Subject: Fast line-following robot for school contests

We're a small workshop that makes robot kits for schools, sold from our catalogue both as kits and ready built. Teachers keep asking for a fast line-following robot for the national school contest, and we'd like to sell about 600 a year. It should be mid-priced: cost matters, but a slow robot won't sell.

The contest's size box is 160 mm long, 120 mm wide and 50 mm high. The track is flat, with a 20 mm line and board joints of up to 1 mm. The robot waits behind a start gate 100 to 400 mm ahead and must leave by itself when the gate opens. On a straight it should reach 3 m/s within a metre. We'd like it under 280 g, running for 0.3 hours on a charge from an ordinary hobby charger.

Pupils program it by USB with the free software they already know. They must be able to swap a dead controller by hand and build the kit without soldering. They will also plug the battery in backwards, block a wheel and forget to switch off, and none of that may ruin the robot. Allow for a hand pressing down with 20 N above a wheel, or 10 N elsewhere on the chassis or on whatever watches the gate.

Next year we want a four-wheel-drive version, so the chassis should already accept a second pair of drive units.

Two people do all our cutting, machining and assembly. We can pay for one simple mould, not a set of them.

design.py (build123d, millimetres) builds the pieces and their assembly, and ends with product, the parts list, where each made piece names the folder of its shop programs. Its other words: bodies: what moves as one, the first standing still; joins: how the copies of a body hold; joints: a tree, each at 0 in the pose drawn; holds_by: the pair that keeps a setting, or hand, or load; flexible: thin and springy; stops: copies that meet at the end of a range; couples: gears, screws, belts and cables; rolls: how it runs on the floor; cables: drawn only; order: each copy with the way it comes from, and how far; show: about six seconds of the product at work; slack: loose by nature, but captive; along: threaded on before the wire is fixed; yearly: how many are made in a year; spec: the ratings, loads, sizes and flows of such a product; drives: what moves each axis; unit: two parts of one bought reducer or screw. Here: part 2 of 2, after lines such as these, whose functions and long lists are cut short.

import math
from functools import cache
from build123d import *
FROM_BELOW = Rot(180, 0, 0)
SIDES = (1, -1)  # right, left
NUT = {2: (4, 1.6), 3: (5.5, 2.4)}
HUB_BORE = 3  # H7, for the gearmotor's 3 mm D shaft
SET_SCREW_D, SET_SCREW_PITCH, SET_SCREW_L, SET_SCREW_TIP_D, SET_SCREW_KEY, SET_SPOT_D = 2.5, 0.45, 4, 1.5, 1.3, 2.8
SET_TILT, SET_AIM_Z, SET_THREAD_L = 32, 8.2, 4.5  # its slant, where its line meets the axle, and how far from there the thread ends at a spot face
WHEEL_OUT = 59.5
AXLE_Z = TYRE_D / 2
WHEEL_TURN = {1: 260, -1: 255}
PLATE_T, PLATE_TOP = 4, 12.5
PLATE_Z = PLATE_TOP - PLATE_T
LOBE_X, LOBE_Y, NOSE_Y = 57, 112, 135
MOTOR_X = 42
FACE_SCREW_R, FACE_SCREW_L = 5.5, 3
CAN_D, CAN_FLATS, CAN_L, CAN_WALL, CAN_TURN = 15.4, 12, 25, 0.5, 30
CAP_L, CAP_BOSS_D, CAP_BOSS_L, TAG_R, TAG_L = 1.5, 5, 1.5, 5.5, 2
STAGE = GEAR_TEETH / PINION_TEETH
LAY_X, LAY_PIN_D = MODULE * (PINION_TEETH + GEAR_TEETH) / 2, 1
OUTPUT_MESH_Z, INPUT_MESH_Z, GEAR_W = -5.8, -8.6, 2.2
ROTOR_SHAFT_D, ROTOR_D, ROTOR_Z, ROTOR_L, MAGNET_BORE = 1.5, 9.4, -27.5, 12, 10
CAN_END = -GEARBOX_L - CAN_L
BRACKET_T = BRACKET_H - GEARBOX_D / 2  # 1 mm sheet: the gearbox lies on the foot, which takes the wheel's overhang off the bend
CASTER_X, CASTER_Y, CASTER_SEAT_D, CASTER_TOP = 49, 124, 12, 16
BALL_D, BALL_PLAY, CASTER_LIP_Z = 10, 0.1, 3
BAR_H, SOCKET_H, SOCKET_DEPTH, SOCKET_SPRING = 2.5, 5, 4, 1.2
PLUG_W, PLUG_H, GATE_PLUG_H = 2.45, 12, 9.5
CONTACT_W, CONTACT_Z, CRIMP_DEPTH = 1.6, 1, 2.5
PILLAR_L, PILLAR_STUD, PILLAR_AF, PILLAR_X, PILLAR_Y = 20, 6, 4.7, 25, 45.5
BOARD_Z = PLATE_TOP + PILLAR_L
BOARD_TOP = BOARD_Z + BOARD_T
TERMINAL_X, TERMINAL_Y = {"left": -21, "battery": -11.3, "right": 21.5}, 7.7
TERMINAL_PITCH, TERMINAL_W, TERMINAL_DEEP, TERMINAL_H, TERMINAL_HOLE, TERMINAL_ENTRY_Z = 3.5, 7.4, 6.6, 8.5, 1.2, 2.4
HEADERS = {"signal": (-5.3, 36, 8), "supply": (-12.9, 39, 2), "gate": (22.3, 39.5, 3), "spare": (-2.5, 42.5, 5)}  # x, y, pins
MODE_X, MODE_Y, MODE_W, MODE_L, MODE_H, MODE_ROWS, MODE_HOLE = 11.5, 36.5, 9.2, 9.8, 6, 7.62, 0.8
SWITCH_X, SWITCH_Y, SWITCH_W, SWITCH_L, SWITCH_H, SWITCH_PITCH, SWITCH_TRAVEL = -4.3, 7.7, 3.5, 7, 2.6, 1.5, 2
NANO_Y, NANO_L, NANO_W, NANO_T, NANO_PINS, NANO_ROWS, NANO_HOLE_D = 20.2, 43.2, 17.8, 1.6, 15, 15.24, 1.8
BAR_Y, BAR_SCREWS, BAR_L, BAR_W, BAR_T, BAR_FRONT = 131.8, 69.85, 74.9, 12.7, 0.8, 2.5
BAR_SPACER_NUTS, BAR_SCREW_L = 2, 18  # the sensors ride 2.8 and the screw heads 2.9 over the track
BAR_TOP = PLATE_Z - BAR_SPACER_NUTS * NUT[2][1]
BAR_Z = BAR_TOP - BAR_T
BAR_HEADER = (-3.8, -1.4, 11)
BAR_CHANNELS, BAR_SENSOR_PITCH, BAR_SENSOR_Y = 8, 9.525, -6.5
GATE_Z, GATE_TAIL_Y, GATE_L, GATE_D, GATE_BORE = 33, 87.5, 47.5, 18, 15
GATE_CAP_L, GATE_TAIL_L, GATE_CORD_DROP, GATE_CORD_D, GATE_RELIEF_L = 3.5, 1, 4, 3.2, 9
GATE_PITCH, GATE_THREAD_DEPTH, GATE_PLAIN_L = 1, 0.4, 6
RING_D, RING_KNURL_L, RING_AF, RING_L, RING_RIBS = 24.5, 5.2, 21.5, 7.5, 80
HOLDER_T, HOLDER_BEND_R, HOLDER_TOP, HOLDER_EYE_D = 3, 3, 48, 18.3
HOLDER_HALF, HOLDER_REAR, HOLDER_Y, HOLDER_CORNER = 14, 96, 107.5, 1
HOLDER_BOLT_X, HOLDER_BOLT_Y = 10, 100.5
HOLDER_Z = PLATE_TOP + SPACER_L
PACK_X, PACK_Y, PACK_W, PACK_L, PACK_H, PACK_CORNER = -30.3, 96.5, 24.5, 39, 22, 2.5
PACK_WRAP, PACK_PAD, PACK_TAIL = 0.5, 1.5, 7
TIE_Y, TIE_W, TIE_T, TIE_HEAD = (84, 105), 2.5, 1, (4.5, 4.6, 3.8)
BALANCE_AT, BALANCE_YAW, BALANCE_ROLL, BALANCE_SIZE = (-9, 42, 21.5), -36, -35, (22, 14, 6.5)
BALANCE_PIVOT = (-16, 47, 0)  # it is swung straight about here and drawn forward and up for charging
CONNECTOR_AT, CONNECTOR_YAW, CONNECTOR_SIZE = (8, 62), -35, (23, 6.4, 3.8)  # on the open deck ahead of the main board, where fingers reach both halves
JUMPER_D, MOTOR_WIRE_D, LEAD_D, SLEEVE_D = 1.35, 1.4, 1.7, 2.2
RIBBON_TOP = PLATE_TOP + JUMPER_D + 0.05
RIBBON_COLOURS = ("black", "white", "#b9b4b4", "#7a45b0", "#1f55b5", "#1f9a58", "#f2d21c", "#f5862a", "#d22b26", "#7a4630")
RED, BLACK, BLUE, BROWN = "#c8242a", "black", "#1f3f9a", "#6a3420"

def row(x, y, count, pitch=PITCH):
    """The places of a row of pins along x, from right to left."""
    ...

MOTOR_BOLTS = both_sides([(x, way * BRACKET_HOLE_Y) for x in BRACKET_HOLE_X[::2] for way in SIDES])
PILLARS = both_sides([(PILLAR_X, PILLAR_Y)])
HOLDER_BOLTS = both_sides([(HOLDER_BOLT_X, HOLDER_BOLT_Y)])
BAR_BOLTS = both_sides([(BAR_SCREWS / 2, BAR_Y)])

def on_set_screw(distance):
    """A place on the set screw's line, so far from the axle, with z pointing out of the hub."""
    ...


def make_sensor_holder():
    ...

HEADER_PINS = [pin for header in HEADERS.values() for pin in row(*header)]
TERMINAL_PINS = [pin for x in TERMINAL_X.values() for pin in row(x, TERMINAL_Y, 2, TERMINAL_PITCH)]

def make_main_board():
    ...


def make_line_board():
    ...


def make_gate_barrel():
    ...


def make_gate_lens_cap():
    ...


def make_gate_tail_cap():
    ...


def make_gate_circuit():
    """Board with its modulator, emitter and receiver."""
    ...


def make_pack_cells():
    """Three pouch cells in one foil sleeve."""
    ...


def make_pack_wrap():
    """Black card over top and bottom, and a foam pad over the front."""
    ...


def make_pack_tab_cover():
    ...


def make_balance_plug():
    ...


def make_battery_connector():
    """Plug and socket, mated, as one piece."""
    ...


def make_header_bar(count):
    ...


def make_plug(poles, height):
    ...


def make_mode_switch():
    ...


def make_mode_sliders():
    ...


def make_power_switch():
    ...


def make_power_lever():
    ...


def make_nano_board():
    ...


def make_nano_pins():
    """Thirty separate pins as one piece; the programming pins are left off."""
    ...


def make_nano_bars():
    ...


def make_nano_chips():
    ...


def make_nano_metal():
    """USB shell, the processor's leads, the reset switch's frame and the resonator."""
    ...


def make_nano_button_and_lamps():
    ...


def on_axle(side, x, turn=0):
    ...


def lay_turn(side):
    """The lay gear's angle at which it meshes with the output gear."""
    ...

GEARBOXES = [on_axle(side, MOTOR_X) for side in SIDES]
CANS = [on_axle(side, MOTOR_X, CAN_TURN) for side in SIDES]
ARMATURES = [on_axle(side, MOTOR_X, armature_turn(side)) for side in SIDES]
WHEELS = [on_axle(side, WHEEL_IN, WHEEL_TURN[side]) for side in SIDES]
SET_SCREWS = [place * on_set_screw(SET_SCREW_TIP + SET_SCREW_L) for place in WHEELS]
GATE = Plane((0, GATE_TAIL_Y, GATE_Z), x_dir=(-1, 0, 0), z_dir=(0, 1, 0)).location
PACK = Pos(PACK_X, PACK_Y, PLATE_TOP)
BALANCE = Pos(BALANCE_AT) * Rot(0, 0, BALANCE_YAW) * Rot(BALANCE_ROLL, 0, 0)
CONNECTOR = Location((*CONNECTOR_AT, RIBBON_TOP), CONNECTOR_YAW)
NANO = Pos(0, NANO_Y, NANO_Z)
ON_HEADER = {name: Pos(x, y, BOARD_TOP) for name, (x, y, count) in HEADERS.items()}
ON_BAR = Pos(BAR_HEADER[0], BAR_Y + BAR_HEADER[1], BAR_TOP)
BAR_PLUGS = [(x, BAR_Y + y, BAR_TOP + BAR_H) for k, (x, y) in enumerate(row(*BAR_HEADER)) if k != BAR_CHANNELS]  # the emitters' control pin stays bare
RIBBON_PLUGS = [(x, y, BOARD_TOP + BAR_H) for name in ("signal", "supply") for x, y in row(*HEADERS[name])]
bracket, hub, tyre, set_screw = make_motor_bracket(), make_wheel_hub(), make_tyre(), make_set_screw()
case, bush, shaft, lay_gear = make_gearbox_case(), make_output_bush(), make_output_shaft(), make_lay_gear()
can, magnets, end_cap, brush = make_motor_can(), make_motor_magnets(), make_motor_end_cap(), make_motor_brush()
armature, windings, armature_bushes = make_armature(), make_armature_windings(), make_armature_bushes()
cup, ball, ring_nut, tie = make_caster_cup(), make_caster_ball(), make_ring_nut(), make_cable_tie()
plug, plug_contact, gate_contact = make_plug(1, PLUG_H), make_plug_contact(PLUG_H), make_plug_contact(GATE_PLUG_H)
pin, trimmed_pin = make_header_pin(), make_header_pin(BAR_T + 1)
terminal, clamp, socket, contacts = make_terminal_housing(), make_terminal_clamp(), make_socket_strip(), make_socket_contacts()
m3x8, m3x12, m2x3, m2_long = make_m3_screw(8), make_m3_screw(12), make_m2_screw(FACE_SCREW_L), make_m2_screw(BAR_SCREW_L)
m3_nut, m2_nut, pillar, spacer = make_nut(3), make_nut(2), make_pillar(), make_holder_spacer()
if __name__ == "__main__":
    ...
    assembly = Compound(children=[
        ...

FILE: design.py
        *[place * bush for place in GEARBOXES],  # Output bush
        *[on_axle(side, MOTOR_X, WHEEL_TURN[side]) * shaft for side in SIDES],  # Output shaft
        *[place * Pos(LAY_X, 0) * Rot(0, 0, lay_turn(side)) * lay_gear for side, place in zip(SIDES, GEARBOXES)],  # Lay gear
        *[place * can for place in CANS],  # Motor can
        *[place * magnets for place in CANS],  # Motor magnets
        *[place * end_cap for place in CANS],  # Motor end cap
        *[place * Rot(0, 0, turn) * brush for place in CANS for turn in (0, 180)],  # Motor brush
        *[place * armature_bushes for place in CANS],  # Armature bushes
        *[place * armature for place in ARMATURES],  # Armature
        *[place * windings for place in ARMATURES],  # Armature windings
        *[place * Pos(0, way * FACE_SCREW_R, BRACKET_T) * m2x3 for place in GEARBOXES for way in SIDES],  # Gearbox screw
        *[place * hub for place in WHEELS],  # Wheel hub
        *[place * tyre for place in WHEELS],  # Tyre
        *[place * set_screw for place in SET_SCREWS],  # Set screw
        Pos(0, BAR_Y, BAR_Z) * make_line_board(),  # Line board-1
        ON_BAR * make_header_bar(BAR_HEADER[2]),  # Line header bar-1
        *[Pos(x, BAR_Y + y, BAR_TOP) * trimmed_pin for x, y in row(*BAR_HEADER)],  # Line header pin
        *[Pos(x, y, BAR_Z) * FROM_BELOW * m2_long for x, y in BAR_BOLTS],  # Line board screw
        *[Pos(x, y, BAR_TOP + k * NUT[2][1]) * m2_nut for k in range(BAR_SPACER_NUTS) for x, y in BAR_BOLTS],  # Spacing nut
        *[Pos(x, y, PLATE_TOP) * m2_nut for x, y in BAR_BOLTS],  # Line board nut
        Pos(0, HOLDER_Y, HOLDER_Z) * make_sensor_holder(),  # Sensor holder-1
        Pos(HOLDER_BOLT_X, HOLDER_BOLT_Y, PLATE_TOP) * spacer,  # Holder spacer-1
        Pos(-HOLDER_BOLT_X, HOLDER_BOLT_Y, HOLDER_Z) * Rot(0, 180, 0) * spacer,  # Holder spacer-2
        *[Pos(x, y, PLATE_Z) * FROM_BELOW * m3x12 for x, y in HOLDER_BOLTS],  # Holder screw
        *[Pos(x, y, HOLDER_Z + HOLDER_T) * m3_nut for x, y in HOLDER_BOLTS],  # Holder nut
        GATE * make_gate_barrel(),  # Gate sensor barrel-1
        GATE * make_gate_lens_cap(),  # Gate sensor lens cap-1
        GATE * make_gate_tail_cap(),  # Gate sensor tail cap-1
        GATE * make_gate_circuit(),  # Gate sensor circuit-1
        Pos(0, HOLDER_Y, GATE_Z) * Rot(90, 0, 0) * ring_nut,  # Ring nut-1
        Pos(0, HOLDER_Y + HOLDER_T, GATE_Z) * Rot(-90, 0, 0) * ring_nut,  # Ring nut-2
        *[Pos(x, y, PLATE_TOP) * pillar for x, y in PILLARS],  # Pillar
        *[Pos(x, y, PLATE_Z) * FROM_BELOW * m3x8 for x, y in PILLARS],  # Pillar screw
        *[Pos(x, y, BOARD_TOP) * m3_nut for x, y in PILLARS],  # Pillar nut
        Pos(0, 0, BOARD_Z) * make_main_board(),  # Main board-1
        *[Pos(x, TERMINAL_Y, BOARD_TOP) * terminal for x in TERMINAL_X.values()],  # Terminal housing
        *[Pos(x, y, BOARD_TOP) * clamp for x, y in TERMINAL_PINS],  # Terminal clamp
        *[Pos(0, NANO_Y + way * NANO_ROWS / 2, BOARD_TOP) * socket for way in SIDES],  # Socket strip
        *[Pos(0, NANO_Y + way * NANO_ROWS / 2, BOARD_TOP) * contacts for way in SIDES],  # Socket contacts
        ON_HEADER["signal"] * make_header_bar(HEADERS["signal"][2]),  # Signal header bar-1
        ON_HEADER["supply"] * make_header_bar(HEADERS["supply"][2]),  # Supply header bar-1
        ON_HEADER["gate"] * make_header_bar(HEADERS["gate"][2]),  # Gate header bar-1
        ON_HEADER["spare"] * make_header_bar(HEADERS["spare"][2]),  # Spare header bar-1
        *[Pos(x, y, BOARD_TOP) * pin for x, y in HEADER_PINS],  # Header pin
        Pos(MODE_X, MODE_Y, BOARD_TOP) * make_mode_switch(),  # Mode switch-1
        Pos(MODE_X, MODE_Y, BOARD_TOP) * make_mode_sliders(),  # Mode sliders-1
        Pos(SWITCH_X, SWITCH_Y, BOARD_TOP) * make_power_switch(),  # Power switch-1
        Pos(SWITCH_X, SWITCH_Y, BOARD_TOP) * make_power_lever(),  # Power lever-1
        NANO * make_nano_board(),  # Nano board-1
        NANO * make_nano_pins(),  # Nano pins-1
        NANO * make_nano_bars(),  # Nano bars-1
        NANO * make_nano_chips(),  # Nano chips-1
        NANO * make_nano_metal(),  # Nano USB socket and leads-1
        NANO * make_nano_button_and_lamps(),  # Nano button and lamps-1
        *[Pos(at) * plug for at in BAR_PLUGS + RIBBON_PLUGS],  # Jumper plug
        *[Pos(at) * plug_contact for at in BAR_PLUGS + RIBBON_PLUGS],  # Jumper contact
        ON_HEADER["gate"] * Pos(0, 0, BAR_H) * make_plug(HEADERS["gate"][2], GATE_PLUG_H),  # Gate plug-1
        *[Pos(x, y, BOARD_TOP + BAR_H) * gate_contact for x, y in row(*HEADERS["gate"])],  # Gate contact
        PACK * make_pack_cells(),  # Battery cells-1
        PACK * make_pack_wrap(),  # Battery wrap-1
        PACK * make_pack_tab_cover(),  # Battery tab cover-1
        *[Pos(0, y) * tie for y in TIE_Y],  # Cable tie
        BALANCE * make_balance_plug(),  # Balance plug-1
        CONNECTOR * make_battery_connector(),  # Battery connector-1
    ])


# ---------------------------------------------------------------- product

def thread(male, d, pitch, start, end):
    return {"male": male, "d": d, "pitch": pitch, "from": start, "to": end}


def unit(name, parts):
    """The parts of one bought unit: piece -> (material, finish, grams)."""
    return {piece: {"bought": name, "material": material, "finish": finish, "grams": grams} for piece, (material, finish, grams) in parts.items()}


def copies(piece, count, first=1):
    return [f"{piece}-{k}" for k in range(first, first + count)]


def of(parts, k=1):
    """The copies that make up unit k; a motor has two brushes, a terminal two clamps."""
    return [copy for piece in parts for copy in (copies(piece, 2, 2 * k - 1) if piece in ("Motor brush", "Terminal clamp") else [f"{piece}-{k}"])]


GEARMOTOR = unit("gear motor 16 mm, 12 V, 4000 rpm, 2 A stalled, 4:1 spur gearbox", {
    "Gearbox case": ("steel", "chrome", 5.5), "Output bush": ("sintered bronze", "bronze", 0.7), "Output shaft": ("steel", "steel", 1.5),
    "Lay gear": ("brass", "brass", 0.5), "Motor can": ("steel", "zinc steel", 4.5), "Motor magnets": ("ferrite", "dark grey plastic", 3.2),
    "Motor end cap": ("PA6", "black plastic", 0.5), "Motor brush": ("phosphor bronze", "copper", 0.05), "Armature bushes": ("sintered bronze", "bronze", 0.2),
    "Armature": ("steel", "steel", 3.2), "Armature windings": ("copper", "copper", 1.4)})
GEARMOTOR["Gearbox case"]["threads"] = [thread(False, 2, 0.4, [0, way * FACE_SCREW_R, 0], [0, way * FACE_SCREW_R, -FACE_SCREW_L]) for way in SIDES]
CASTER = unit("plastic ball caster, 10 mm ball, snap-in cup for a 12 mm hole", {"Caster cup": ("PP", "#e9e9ee plastic", 0.6), "Caster ball": ("acetal", "white plastic", 0.7)})
GATE_SENSOR = unit("infrared proximity switch M18, 5 V 25 mA, NPN, 30 to 500 mm", {
    "Gate sensor barrel": ("ABS", "#f2b21c plastic", 3.6), "Gate sensor lens cap": ("PC", "#5a2456 plastic", 1),
    "Gate sensor tail cap": ("PVC", "black plastic", 1), "Gate sensor circuit": ("FR4", "green plastic", 3)})
GATE_SENSOR["Gate sensor barrel"]["threads"] = [thread(True, GATE_D, GATE_PITCH, [0, 0, GATE_TAIL_L], [0, 0, GATE_L - GATE_CAP_L])]
BATTERY = unit("lithium polymer pack 3S, 11.1 V, 350 mAh, 25 C, with balance lead", {
    "Battery cells": ("aluminium foil", "#c9c9c9 plastic", 30), "Battery wrap": ("PVC", "#3a3a3c plastic", 1.5), "Battery tab cover": ("PVC", "#c4c5c8 plastic", 2)})
NANO_MODULE = unit("Arduino Nano v3, 5 V, with loose pin headers", {
    "Nano board": ("FR4", "#1f4f8c plastic", 2.4), "Nano pins": ("brass", "tin", 1.1), "Nano bars": ("PBT", "black plastic", 0.6),
    "Nano chips": ("epoxy", "black plastic", 0.5), "Nano USB socket and leads": ("steel", "nickel", 1), "Nano button and lamps": ("PA6", "#efe9d8 plastic", 0.05)})
TERMINAL = unit("terminal block, 2 poles, pcb 3.5 mm, 1 mm2, 10 A", {"Terminal housing": ("PA6", "#4aa578 plastic", 0.35), "Terminal clamp": ("brass", "nickel", 0.35)})
SOCKET = unit("tinned socket strip, 15 ways, 2.54 mm pitch, 5 mm high, 3 A", {"Socket strip": ("PBT", "black plastic", 0.34), "Socket contacts": ("phosphor bronze", "tin", 0.06)})
MODE_SWITCH = unit("DIP switch, 3 ways, 2.54 mm pitch, 24 V 25 mA", {"Mode switch": ("PBT", "#d01f30 plastic", 0.6), "Mode sliders": ("PA6", "white plastic", 0.02)})
POWER_SWITCH = unit("slide switch SPDT, 7 x 3.5, 2 mm travel, 50 V 0.3 A", {"Power switch": ("steel", "#77787a plastic", 0.2), "Power lever": ("acetal", "black plastic", 0.02)})
JUMPER_PLUG = unit("jumper wire plug, female, 1 pole, 2.54 mm pitch, 3 A", {"Jumper plug": ("PBT", "black plastic", 0.06), "Jumper contact": ("brass", "tin", 0.06)})
GATE_PLUG = unit("crimp plug, female, 3 poles, 2.54 mm pitch, 3 A", {"Gate plug": ("PBT", "black plastic", 0.15), "Gate contact": ("brass", "tin", 0.05)})
PIN_STRIP = unit("tinned pin strip, broken to length, 2.54 mm pitch, 3 A", {
    **{f"{name.capitalize()} header bar": ("PBT", "black plastic", round(0.02 * header[2], 2)) for name, header in {**HEADERS, "line": BAR_HEADER}.items()},
    "Header pin": ("brass", "tin", 0.04), "Line header pin": ("brass", "tin", 0.035)})
PINS_OF = {name: [f"Header pin-{HEADER_PINS.index(pin) + 1}" for pin in row(*header)] for name, header in HEADERS.items()}
PINS_OF["line"] = copies("Line header pin", BAR_HEADER[2])
STRIPS = {name: [f"{name.capitalize()} header bar-1", *pins] for name, pins in PINS_OF.items()}
PLUGGED_ON = [pin for k, pin in enumerate(PINS_OF["line"]) if k != BAR_CHANNELS] + PINS_OF["signal"] + PINS_OF["supply"]
GATE_CONTACTS = copies("Gate contact", HEADERS["gate"][2])
DRIVES = (("right", 1, 1), ("left", -1, 2))  # name, side, copy

AHEAD, BACK, RISE, DROP, RIGHT, LEFT = (0, 1, 0), (0, -1, 0), (0, 0, 1), (0, 0, -1), (1, 0, 0), (-1, 0, 0)


def wire(d, colour, *stations):
    return {"d": d, "finish": f"{colour} plastic", "through": [["frame", list(at), list(way)] for at, way in stations]}


def ribbon_wire(k):
    """From the main board over its front edge, folded under it, along the plate, and up onto the line bar."""
    (x, y, z), (end_x, end_y, end_z) = RIBBON_PLUGS[k], BAR_PLUGS[k]
    top, end_top, lane, floor = z + PLUG_H, end_z + PLUG_H, (4.5 - k) * JUMPER_D, RIBBON_TOP - JUMPER_D / 2
    loop = 1.1 * lane - 3.5
    crest = (x + loop) / 2 if k < BAR_CHANNELS else loop - 3.5  # the two supply wires join from the left
    return wire(JUMPER_D, RIBBON_COLOURS[k], ((x, y, top - CRIMP_DEPTH), RISE), ((x, y, top - 1), RISE), ((crest, y + 6, top + 4.3), AHEAD),
                ((loop, 52, 42), DROP), ((loop, 41, 30), BACK), ((loop + 1.5, 29.5, 21.5), DROP), ((lane, 40, floor), AHEAD), ((lane, HOLDER_Y + 2, floor), AHEAD),
                (((lane + end_x) / 2, 118, 17.5), ((end_x - lane) / 15, 1, 0.8)), ((end_x, end_y - 4.2, end_top + 3.2), AHEAD),
                ((end_x, end_y, end_top - 1), DROP), ((end_x, end_y, end_top - CRIMP_DEPTH), DROP))


def terminal_entry(name, pole):
    """The two stations of a wire that leaves a terminal; pole 0 is the right one."""
    x, y = row(TERMINAL_X[name], TERMINAL_Y, 2, TERMINAL_PITCH)[pole]
    return [((x, y - back, BOARD_TOP + TERMINAL_ENTRY_Z), BACK) for back in (-0.8, 2.5)]


def motor_tag(side, way):
    at = (on_axle(side, MOTOR_X, CAN_TURN) * Pos(0, way * (TAG_R + MOTOR_WIRE_D / 2), CAN_END - CAP_L - TAG_L + 0.3)).position
    return tuple(at), DROP


def connector_entry(end, pole):
    """A station of a lead that runs toward the pack: end 1 is the board's half."""
    length, width, height = CONNECTOR_SIZE
    return tuple((CONNECTOR * Pos(end * length / 2, pole * 1.25, height / 2)).position), tuple(-CONNECTOR.x_axis.direction)


def balance_wire(k):
    entry = BALANCE * Pos(-BALANCE_SIZE[0] / 2, (k - 1.5) * 2.5, 0)
    along = tuple(BALANCE.x_axis.direction)
    return wire(JUMPER_D, RED if k else BLACK, ((PACK_X - 10 + 1.4 * k, PACK_REAR, PLATE_TOP + 9), BACK),
                ((-36 + 2.2 * k, 60 + 0.8 * k, 25.5 - 1.5 * k), (0.65, -0.75, 0)), (tuple(entry.position), along))


def gate_arch(k):
    """A core's way from its crimp in the plug, over the top."""
    x, y = row(*HEADERS["gate"])[k]
    top = BOARD_TOP + BAR_H + GATE_PLUG_H
    return [((x, y, top - CRIMP_DEPTH), RISE), ((x, y, top), RISE), ((x - 0.5, y + 5, top + 4.5), AHEAD), ((x - 1.5, y + 9.5, top + 1.5), (-0.2, 0.5, -0.85))]


def gate_core(k):
    """One core of the sensor's cord: from its plug over the board's front edge, and on inside the sheath."""
    cord = [(at, tuple(-Vector(way))) for at, way in reversed(GATE_CORD)]
    return wire(JUMPER_D, (BROWN, BLUE, BLACK)[k], *gate_arch(k), ((21 - 1.5 * k, 51, 38), DROP), ((21 - 1.4 * k, 40, 28.5), BACK), ((14, 32.5, 26.5), LEFT), *cord)


PACK_REAR = PACK_Y - PACK_L / 2 - PACK_TAIL
GATE_CORD = [((0, GATE_TAIL_Y + 2, GATE_Z - GATE_CORD_DROP), BACK), ((0, GATE_TAIL_Y - GATE_RELIEF_L, GATE_Z - GATE_CORD_DROP), BACK),
             ((1, 66, 27.5), (0.25, -1, -0.1)), ((7.5, 52, 26.5), (0.3, -0.95, 0)), ((8.5, 39, 26.5), BACK)]
CABLES = [
    *[ribbon_wire(k) for k in range(len(RIBBON_PLUGS))],
    wire(MOTOR_WIRE_D, RED, *terminal_entry("left", 1), ((-17, -1, 32.2), (1, 0, -0.2)), ((-10, 1.5, 32), (1, 0.3, -0.1)), motor_tag(-1, 1)),
    wire(MOTOR_WIRE_D, BLACK, *terminal_entry("left", 0), ((-14, -2.6, 33), (1, -0.3, -0.45)), ((-3, -4.2, 24), DROP), motor_tag(-1, -1)),
    wire(MOTOR_WIRE_D, RED, *terminal_entry("right", 0), ((17, -0.5, 37.5), LEFT), ((8.5, -1.5, 34), (-1, -0.2, -0.9)), motor_tag(1, 1)),
    wire(MOTOR_WIRE_D, BLACK, *terminal_entry("right", 1), ((14.5, 0.3, 35), (-1, 0, -0.3)), ((6, 1.5, 31.2), (-1, 0.3, -0.7)), ((2.8, 4.2, 23), DROP), motor_tag(1, -1)),
    # The board's leads lie in a loop under it, with 40 of slack to lift the connector out
    wire(LEAD_D, RED, *terminal_entry("battery", 0), ((-5.5, -3.5, 32.5), (0.6, -0.35, -0.7)), ((0.9, -1, 21.5), (0.05, 0.75, -0.65)),
         ((1.4, 9, 16.4), (0.1, 0.95, -0.3)), ((10, 17, 13.4), RIGHT), ((24, 18, 14), (0.95, 0.2, 0.2)), ((31.5, 25, 20), (0, 0.8, 0.6)), ((23.5, 32.5, 24.5), (-0.8, 0.6, -0.1)),
         ((19.5, 45, 18.5), (0.1, 0.95, -0.3)), connector_entry(1, 1)),
    wire(LEAD_D, BLACK, *terminal_entry("battery", 1), ((-8, -6.2, 31.5), (0.65, -0.3, -0.7)), ((-0.7, -2, 20), (0, 0.8, -0.55)),
         ((-0.6, 10, 15), (0.1, 0.95, -0.2)), ((9, 19, 13.4), RIGHT), ((22.5, 20, 13.6), (0.95, 0.2, 0.1)), ((29, 26, 17.5), (0, 0.85, 0.5)), ((22, 32, 21.5), (-0.8, 0.6, 0)),
         ((17.3, 44, 17.5), (0.1, 0.95, -0.25)), connector_entry(1, -1)),
    wire(LEAD_D, RED, connector_entry(-1, 1), ((-9, 73, 19.5), (-0.85, 0.1, 0.5)), ((PACK_X + PACK_W / 2 - 1, PACK_REAR + 3.5, PLATE_TOP + 11), LEFT)),
    wire(LEAD_D, BLACK, connector_entry(-1, -1), ((-10, 71, 18.5), (-0.85, 0.1, 0.5)), ((PACK_X + PACK_W / 2 - 1, PACK_REAR + 1.5, PLATE_TOP + 9.5), LEFT)),
    *[balance_wire(k) for k in range(4)],
    wire(GATE_CORD_D, BLACK, *GATE_CORD),
    *[gate_core(k) for k in range(3)],
    *[wire(SLEEVE_D, BLACK, *gate_arch(k)[1:]) for k in range(3)],  # shrink sleeves
]


def put(names, way, travel):
    return {"put": names, "from": list(way), "travel": travel}


def drive_steps(name, side, k):
    """Motor and bracket are screwed together on the bench and set down as one. An open spanner holds each nut beside the motor, and the screws are turned from below."""
    nuts = zip(copies("Bracket nut", 4, 4 * k - 3), MOTOR_BOLTS[4 * k - 4:])
    return [{"group": f"{name} drive", "steps": [{"put": [f"Motor bracket-{k}"]}, put(of(GEARMOTOR, k), (-side, 0, 0), 25),
                                                 put(copies("Gearbox screw", 2, 2 * k - 1), (side, 0, 0), 20)]},
            put([f"@{name} drive"], RISE, 25), *[put([nut], AHEAD if y > 0 else BACK, 10) for nut, (x, y) in nuts],
            put(copies("Bracket screw", 4, 4 * k - 3), DROP, 12)]


def wheel_steps(name, side, k):
    return [{"group": f"{name} wheel", "steps": [{"put": [f"Wheel hub-{k}"]}, {"put": [f"Tyre-{k}"], "in_place": "poured"}]},
            put([f"@{name} wheel"], (side, 0, 0), 15), put([f"Set screw-{k}"], SET_SCREWS[k - 1].z_axis.direction, 20)]


ORDER = [
    {"put": ["Chassis plate-1"]},
    *[put(of(CASTER, k), DROP, 15) for name, side, k in DRIVES],
    *[step for drive in DRIVES for step in drive_steps(*drive)],
    *[step for drive in DRIVES for step in wheel_steps(*drive)],
    {"group": "line bar", "steps": [{"put": ["Line board-1"]}, put(STRIPS["line"], RISE, 10), put(copies("Line board screw", 2), DROP, 25),
                                    *[put(copies("Spacing nut", 2, 2 * k + 1), RISE, 22) for k in range(BAR_SPACER_NUTS)]]},
    put(["@line bar"], DROP, 20), put(copies("Line board nut", 2), RISE, 15),
    *[put(of(JUMPER_PLUG, k + 1), RISE, 12) for k in range(len(BAR_PLUGS))],
    put(copies("Pillar screw", 2), DROP, 12), put(copies("Pillar", 2), RISE, 10),
    put(copies("Holder screw", 2), DROP, 15), put(copies("Holder spacer", 2), RISE, 12), put(["Sensor holder-1"], RISE, 12), put(copies("Holder nut", 2), RISE, 10),
    {"group": "gate sensor", "steps": [{"put": of(GATE_SENSOR)}, put(["Ring nut-2"], AHEAD, 30)]},
    put(["@gate sensor"], AHEAD, 35), put(["Ring nut-1"], BACK, 32),
    {"group": "controller", "steps": [{"put": ["Main board-1"]}, *[put(of(TERMINAL, k), RISE, 10) for k in (1, 2, 3)], *[put(of(SOCKET, k), RISE, 12) for k in (1, 2)],
                                      *[put(STRIPS[name], RISE, 12) for name in HEADERS], put(of(MODE_SWITCH), RISE, 12), put(of(POWER_SWITCH), RISE, 12),
                                      put(of(NANO_MODULE), RISE, 12)]},  # pressed into its sockets while the board lies on the bench
    put(["@controller"], RISE, 15), put(copies("Pillar nut", 2), RISE, 12),
    *[put(of(JUMPER_PLUG, len(BAR_PLUGS) + k + 1), RISE, 15) for k in range(len(RIBBON_PLUGS))], put(["Gate plug-1", *GATE_CONTACTS], RISE, 15),
    put(of(BATTERY), RISE, 40), {"put": copies("Cable tie", 2), "in_place": "tied"},
    {"put": ["Balance plug-1"], "turn": {"at": list(BALANCE_PIVOT), "axis": list(RISE), "angle": -BALANCE_YAW}, "path": [[-3, 8, 0], [-6, 6, 0], [0, 0, 45]]},
    put(["Battery connector-1"], RIGHT, 50),
]

product = {
    "name": "Fast line follower",
    "yearly": 600,
    "pieces": {
        "Chassis plate": {"folder": "chassis_plate", "material": "acrylic", "finish": "#111213 plastic"},
        "Motor bracket": {"folder": "motor_bracket", "material": "steel DC01", "finish": "blackened steel"},
        "Wheel hub": {"folder": "wheel_hub", "material": "aluminium 6061-T6", "finish": "aluminium",
                      "threads": [thread(False, SET_SCREW_D, SET_SCREW_PITCH, *[list(on_set_screw(at).position) for at in (SET_THREAD_L, HUB_BORE / 2)])]},
        "Tyre": {"folder": "tyre", "material": "silicone", "finish": "#ff7514 plastic"},
        "Sensor holder": {"folder": "sensor_holder", "material": "acrylic", "finish": "clear"},
        "Holder spacer": {"folder": "holder_spacer", "material": "acrylic", "finish": "#111213 plastic"},
        "Main board": {"folder": "main_board", "material": "FR4", "finish": "#b3261e plastic"},
        "Line board": {"folder": "line_board", "material": "FR4", "finish": "#c8261e plastic"},
        **GEARMOTOR, **CASTER, **GATE_SENSOR, **BATTERY, **NANO_MODULE, **TERMINAL, **SOCKET, **MODE_SWITCH, **POWER_SWITCH, **PIN_STRIP, **JUMPER_PLUG, **GATE_PLUG,
        "Ring nut": {"bought": "knurled plastic sensor nut M18x1", "material": "PA6", "finish": "#222224 plastic", "grams": 1.4,
                     "threads": [thread(False, GATE_D, GATE_PITCH, [0, 0, 0], [0, 0, RING_L])]},
        "Pillar": {"bought": "male-female hexagon standoff M3 x 20 + 6, 4.7 across flats, brass", "material": "brass", "finish": "brass", "grams": 3.2,
                   "threads": [thread(False, 3, 0.5, [0, 0, 0], [0, 0, PILLAR_STUD]), thread(True, 3, 0.5, [0, 0, PILLAR_L], [0, 0, PILLAR_L + PILLAR_STUD])]},
        "Cable tie": {"bought": "cable tie 2.5 x 160, nylon, 80 N", "material": "PA66", "finish": "black plastic", "grams": 0.35, "flexible": True},
        "Balance plug": {"bought": "balance plug JST XH, 4 poles, in a guard clip", "material": "PA6", "finish": "#e3d3d3 plastic", "grams": 1.3},
        "Battery connector": {"bought": "battery plug and socket JST RCY, 2 poles, keyed, 3 A", "material": "PA6", "finish": "#b01e1e plastic", "grams": 0.6},
        "Bracket screw": {"bought": "ISO7380 M3x8", "finish": "zinc steel"},
        "Pillar screw": {"bought": "ISO7380 M3x8", "finish": "zinc steel"},
        "Holder screw": {"bought": "ISO7380 M3x12", "finish": "zinc steel"},
        "Gearbox screw": {"bought": f"ISO7045 M2x{FACE_SCREW_L}"},
        "Line board screw": {"bought": f"ISO7045 M2x{BAR_SCREW_L}"},
        "Set screw": {"bought": f"ISO4026 M{SET_SCREW_D}x{SET_SCREW_L}"},
        **{nut: {"bought": "ISO4032 M3"} for nut in ("Bracket nut", "Holder nut", "Pillar nut")},
        **{nut: {"bought": "ISO4032 M2"} for nut in ("Spacing nut", "Line board nut")},
    },
    "bodies": {
        "frame": ["Chassis plate-1"],
        **{f"{name} wheel": of(("Output shaft", "Wheel hub", "Tyre", "Set screw"), k) for name, side, k in DRIVES},
        **{f"{name} lay gear": [f"Lay gear-{k}"] for name, side, k in DRIVES},
        **{f"{name} armature": of(("Armature", "Armature windings"), k) for name, side, k in DRIVES},
        **{f"{name} ball": [f"Caster ball-{k}"] for name, side, k in DRIVES},
        "power lever": ["Power lever-1"],
    },
    # Set screws and gearbox screws are set with threadlocker. On acrylic, M3 is drawn to 0.08 N m and M2 to 0.03 (8 to 12 MPa under heads, nuts and pillars),
    # and locked with a dab of neutral silicone, since solvents craze the sheet. Only the threads stand here
    "joins": [
        *[[f"Caster cup-{k}", "Chassis plate-1", "snap"] for name, side, k in DRIVES],
        *[[f"Tyre-{k}", f"Wheel hub-{k}", "overmould"] for name, side, k in DRIVES],
        *[[pin, "Line board-1", "solder"] for pin in PINS_OF["line"]],
        *[[part, "Nano board-1", "solder"] for part in of(("Nano pins", "Nano chips", "Nano USB socket and leads", "Nano button and lamps"))],
        *[[part, "Main board-1", "solder"] for part in (*copies("Terminal clamp", len(TERMINAL_PINS)), *copies("Header pin", len(HEADER_PINS)),
                                                        *copies("Socket contacts", 2), "Mode switch-1", "Power switch-1")],
        *[[pin, bar, "press"] for bar, *pins in STRIPS.values() for pin in pins],
        *[[contacts, held, "press"] for contacts, strip in zip(copies("Socket contacts", 2), copies("Socket strip", 2)) for held in (strip, "Nano pins-1")],
        *[[f"Jumper contact-{k}", held, "press"] for k, pins in enumerate(PLUGGED_ON, 1) for held in (f"Jumper plug-{k}", pins)],
        *[[contact, held, "press"] for contact, pin in zip(GATE_CONTACTS, PINS_OF["gate"]) for held in ("Gate plug-1", pin)],
        *[[tie, held, "tie"] for tie in copies("Cable tie", 2) for held in ("Battery wrap-1", "Chassis plate-1")],
    ],
    "joints": [
        *[{"name": f"{name} {part}", "type": "hinge", "on": "frame", "moves": f"{name} {part}", "at": [side * x, side * y, AXLE_Z], "axis": [-1, 0, 0]}
          for name, side, k in DRIVES
          for part, x, y in (("wheel", MOTOR_X, 0), ("lay gear", MOTOR_X + OUTPUT_MESH_Z, LAY_X), ("armature", MOTOR_X + ROTOR_Z, 0))],
        *[{"name": f"{name} caster", "type": "ball", "on": "frame", "moves": f"{name} ball", "at": [side * CASTER_X, CASTER_Y, BALL_D / 2], "axis": [-1, 0, 0], "slack": True}
          for name, side, k in DRIVES],
        {"name": "power", "type": "slide", "on": "frame", "moves": "power lever", "at": [SWITCH_X, SWITCH_Y, BOARD_TOP + SWITCH_H], "axis": [0, 1, 0],
         "range": [0, SWITCH_TRAVEL], "holds_by": ["Power lever-1", "Power switch-1"]},
    ],
    "stops": [{"joint": "power", "at": at, "between": ["Power lever-1", "Power switch-1"]} for at in (0, SWITCH_TRAVEL)],
    "couples": [
        *[{"follows": f"{name} lay gear", "drive": f"{name} wheel", "ratio": -STAGE, "between": [f"Lay gear-{k}", f"Output shaft-{k}"], "unit": True} for name, side, k in DRIVES],
        *[{"follows": f"{name} armature", "drive": f"{name} lay gear", "ratio": -STAGE, "between": [f"Armature-{k}", f"Lay gear-{k}"], "unit": True} for name, side, k in DRIVES],
    ],
    # Rated at 0.35 A; the peak is at the bridges' limit of 1.4 A, and the tyres slip at about 0.02 N m
    "drives": [{"joint": f"{name} wheel", "by": [f"Motor can-{k}", f"Armature-{k}"], "rated": 0.007, "peak": 0.03, "speed": 24000, "brake": False} for name, side, k in DRIVES],
    "rolls": {"along": [0, 1, 0], "wheels": [[f"{name} wheel", f"Tyre-{k}"] for name, side, k in DRIVES]
              + [[f"{name} caster.turn", f"Caster ball-{k}"] for name, side, k in DRIVES]},
    # Pack rail: 11.1 V (12.6 full), 2.9 A at most, from the battery by two 0.5 mm2 leads and the connector to the middle terminal and fuse F1, 3 A.
    # Motor rail: the pack rail behind transistors Q2, which blocks a reversed pack, and Q1, which the power switch turns on; switching off cuts both drives and the logic.
    # The pack has no protection board of its own: the Nano reads it at A7 and stops the motors at 9.9 V, and at 9.6 V monitor U4 turns Q1 off, leaving 15 uA.
    # 5 V rail: regulator U1, 0.15 A, for the Nano, the line bar and the gate sensor.
    # Left motor: bridge U2, limited to 1.4 A, through resettable fuse F2, which opens within seconds if the wheel is blocked, and the left terminal by a red and a black wire.
    # Right motor: bridge U3, fuse F3 and the right terminal. Both motors' tracks are 0.8 wide or more, for 2 A.
    # Buttons: the pair at the front left works as one, at A6 (held: calibrate; tapped: wait for the gate); the sunk one at the right is reset.
    # Line bar: eight ribbon wires to the signal header (D12, D11, A0 to A5), the red and brown ones to the supply header.
    # Gate sensor: brown to 5 V, blue to ground, black to D8, by its own cord and the gate header.
    # The balance plug hangs on its four wires, for the charger. There are no brakes, encoders or fans.
    "cables": CABLES,
    "order": ORDER,
    "show": [{"move": {"power": SWITCH_TRAVEL}, "seconds": 0.6}, {"light": True, "seconds": 0.9}, {"move": {"roll": 540}, "seconds": 4}, {"move": {"power": 0}, "seconds": 0.5}],
    "spec": {"grams": 240, "volts": 11.1, "watts": 10, "run_hours": 0.3, "size": [2 * WHEEL_OUT, NOSE_Y + AXLE_Z, None]},
}
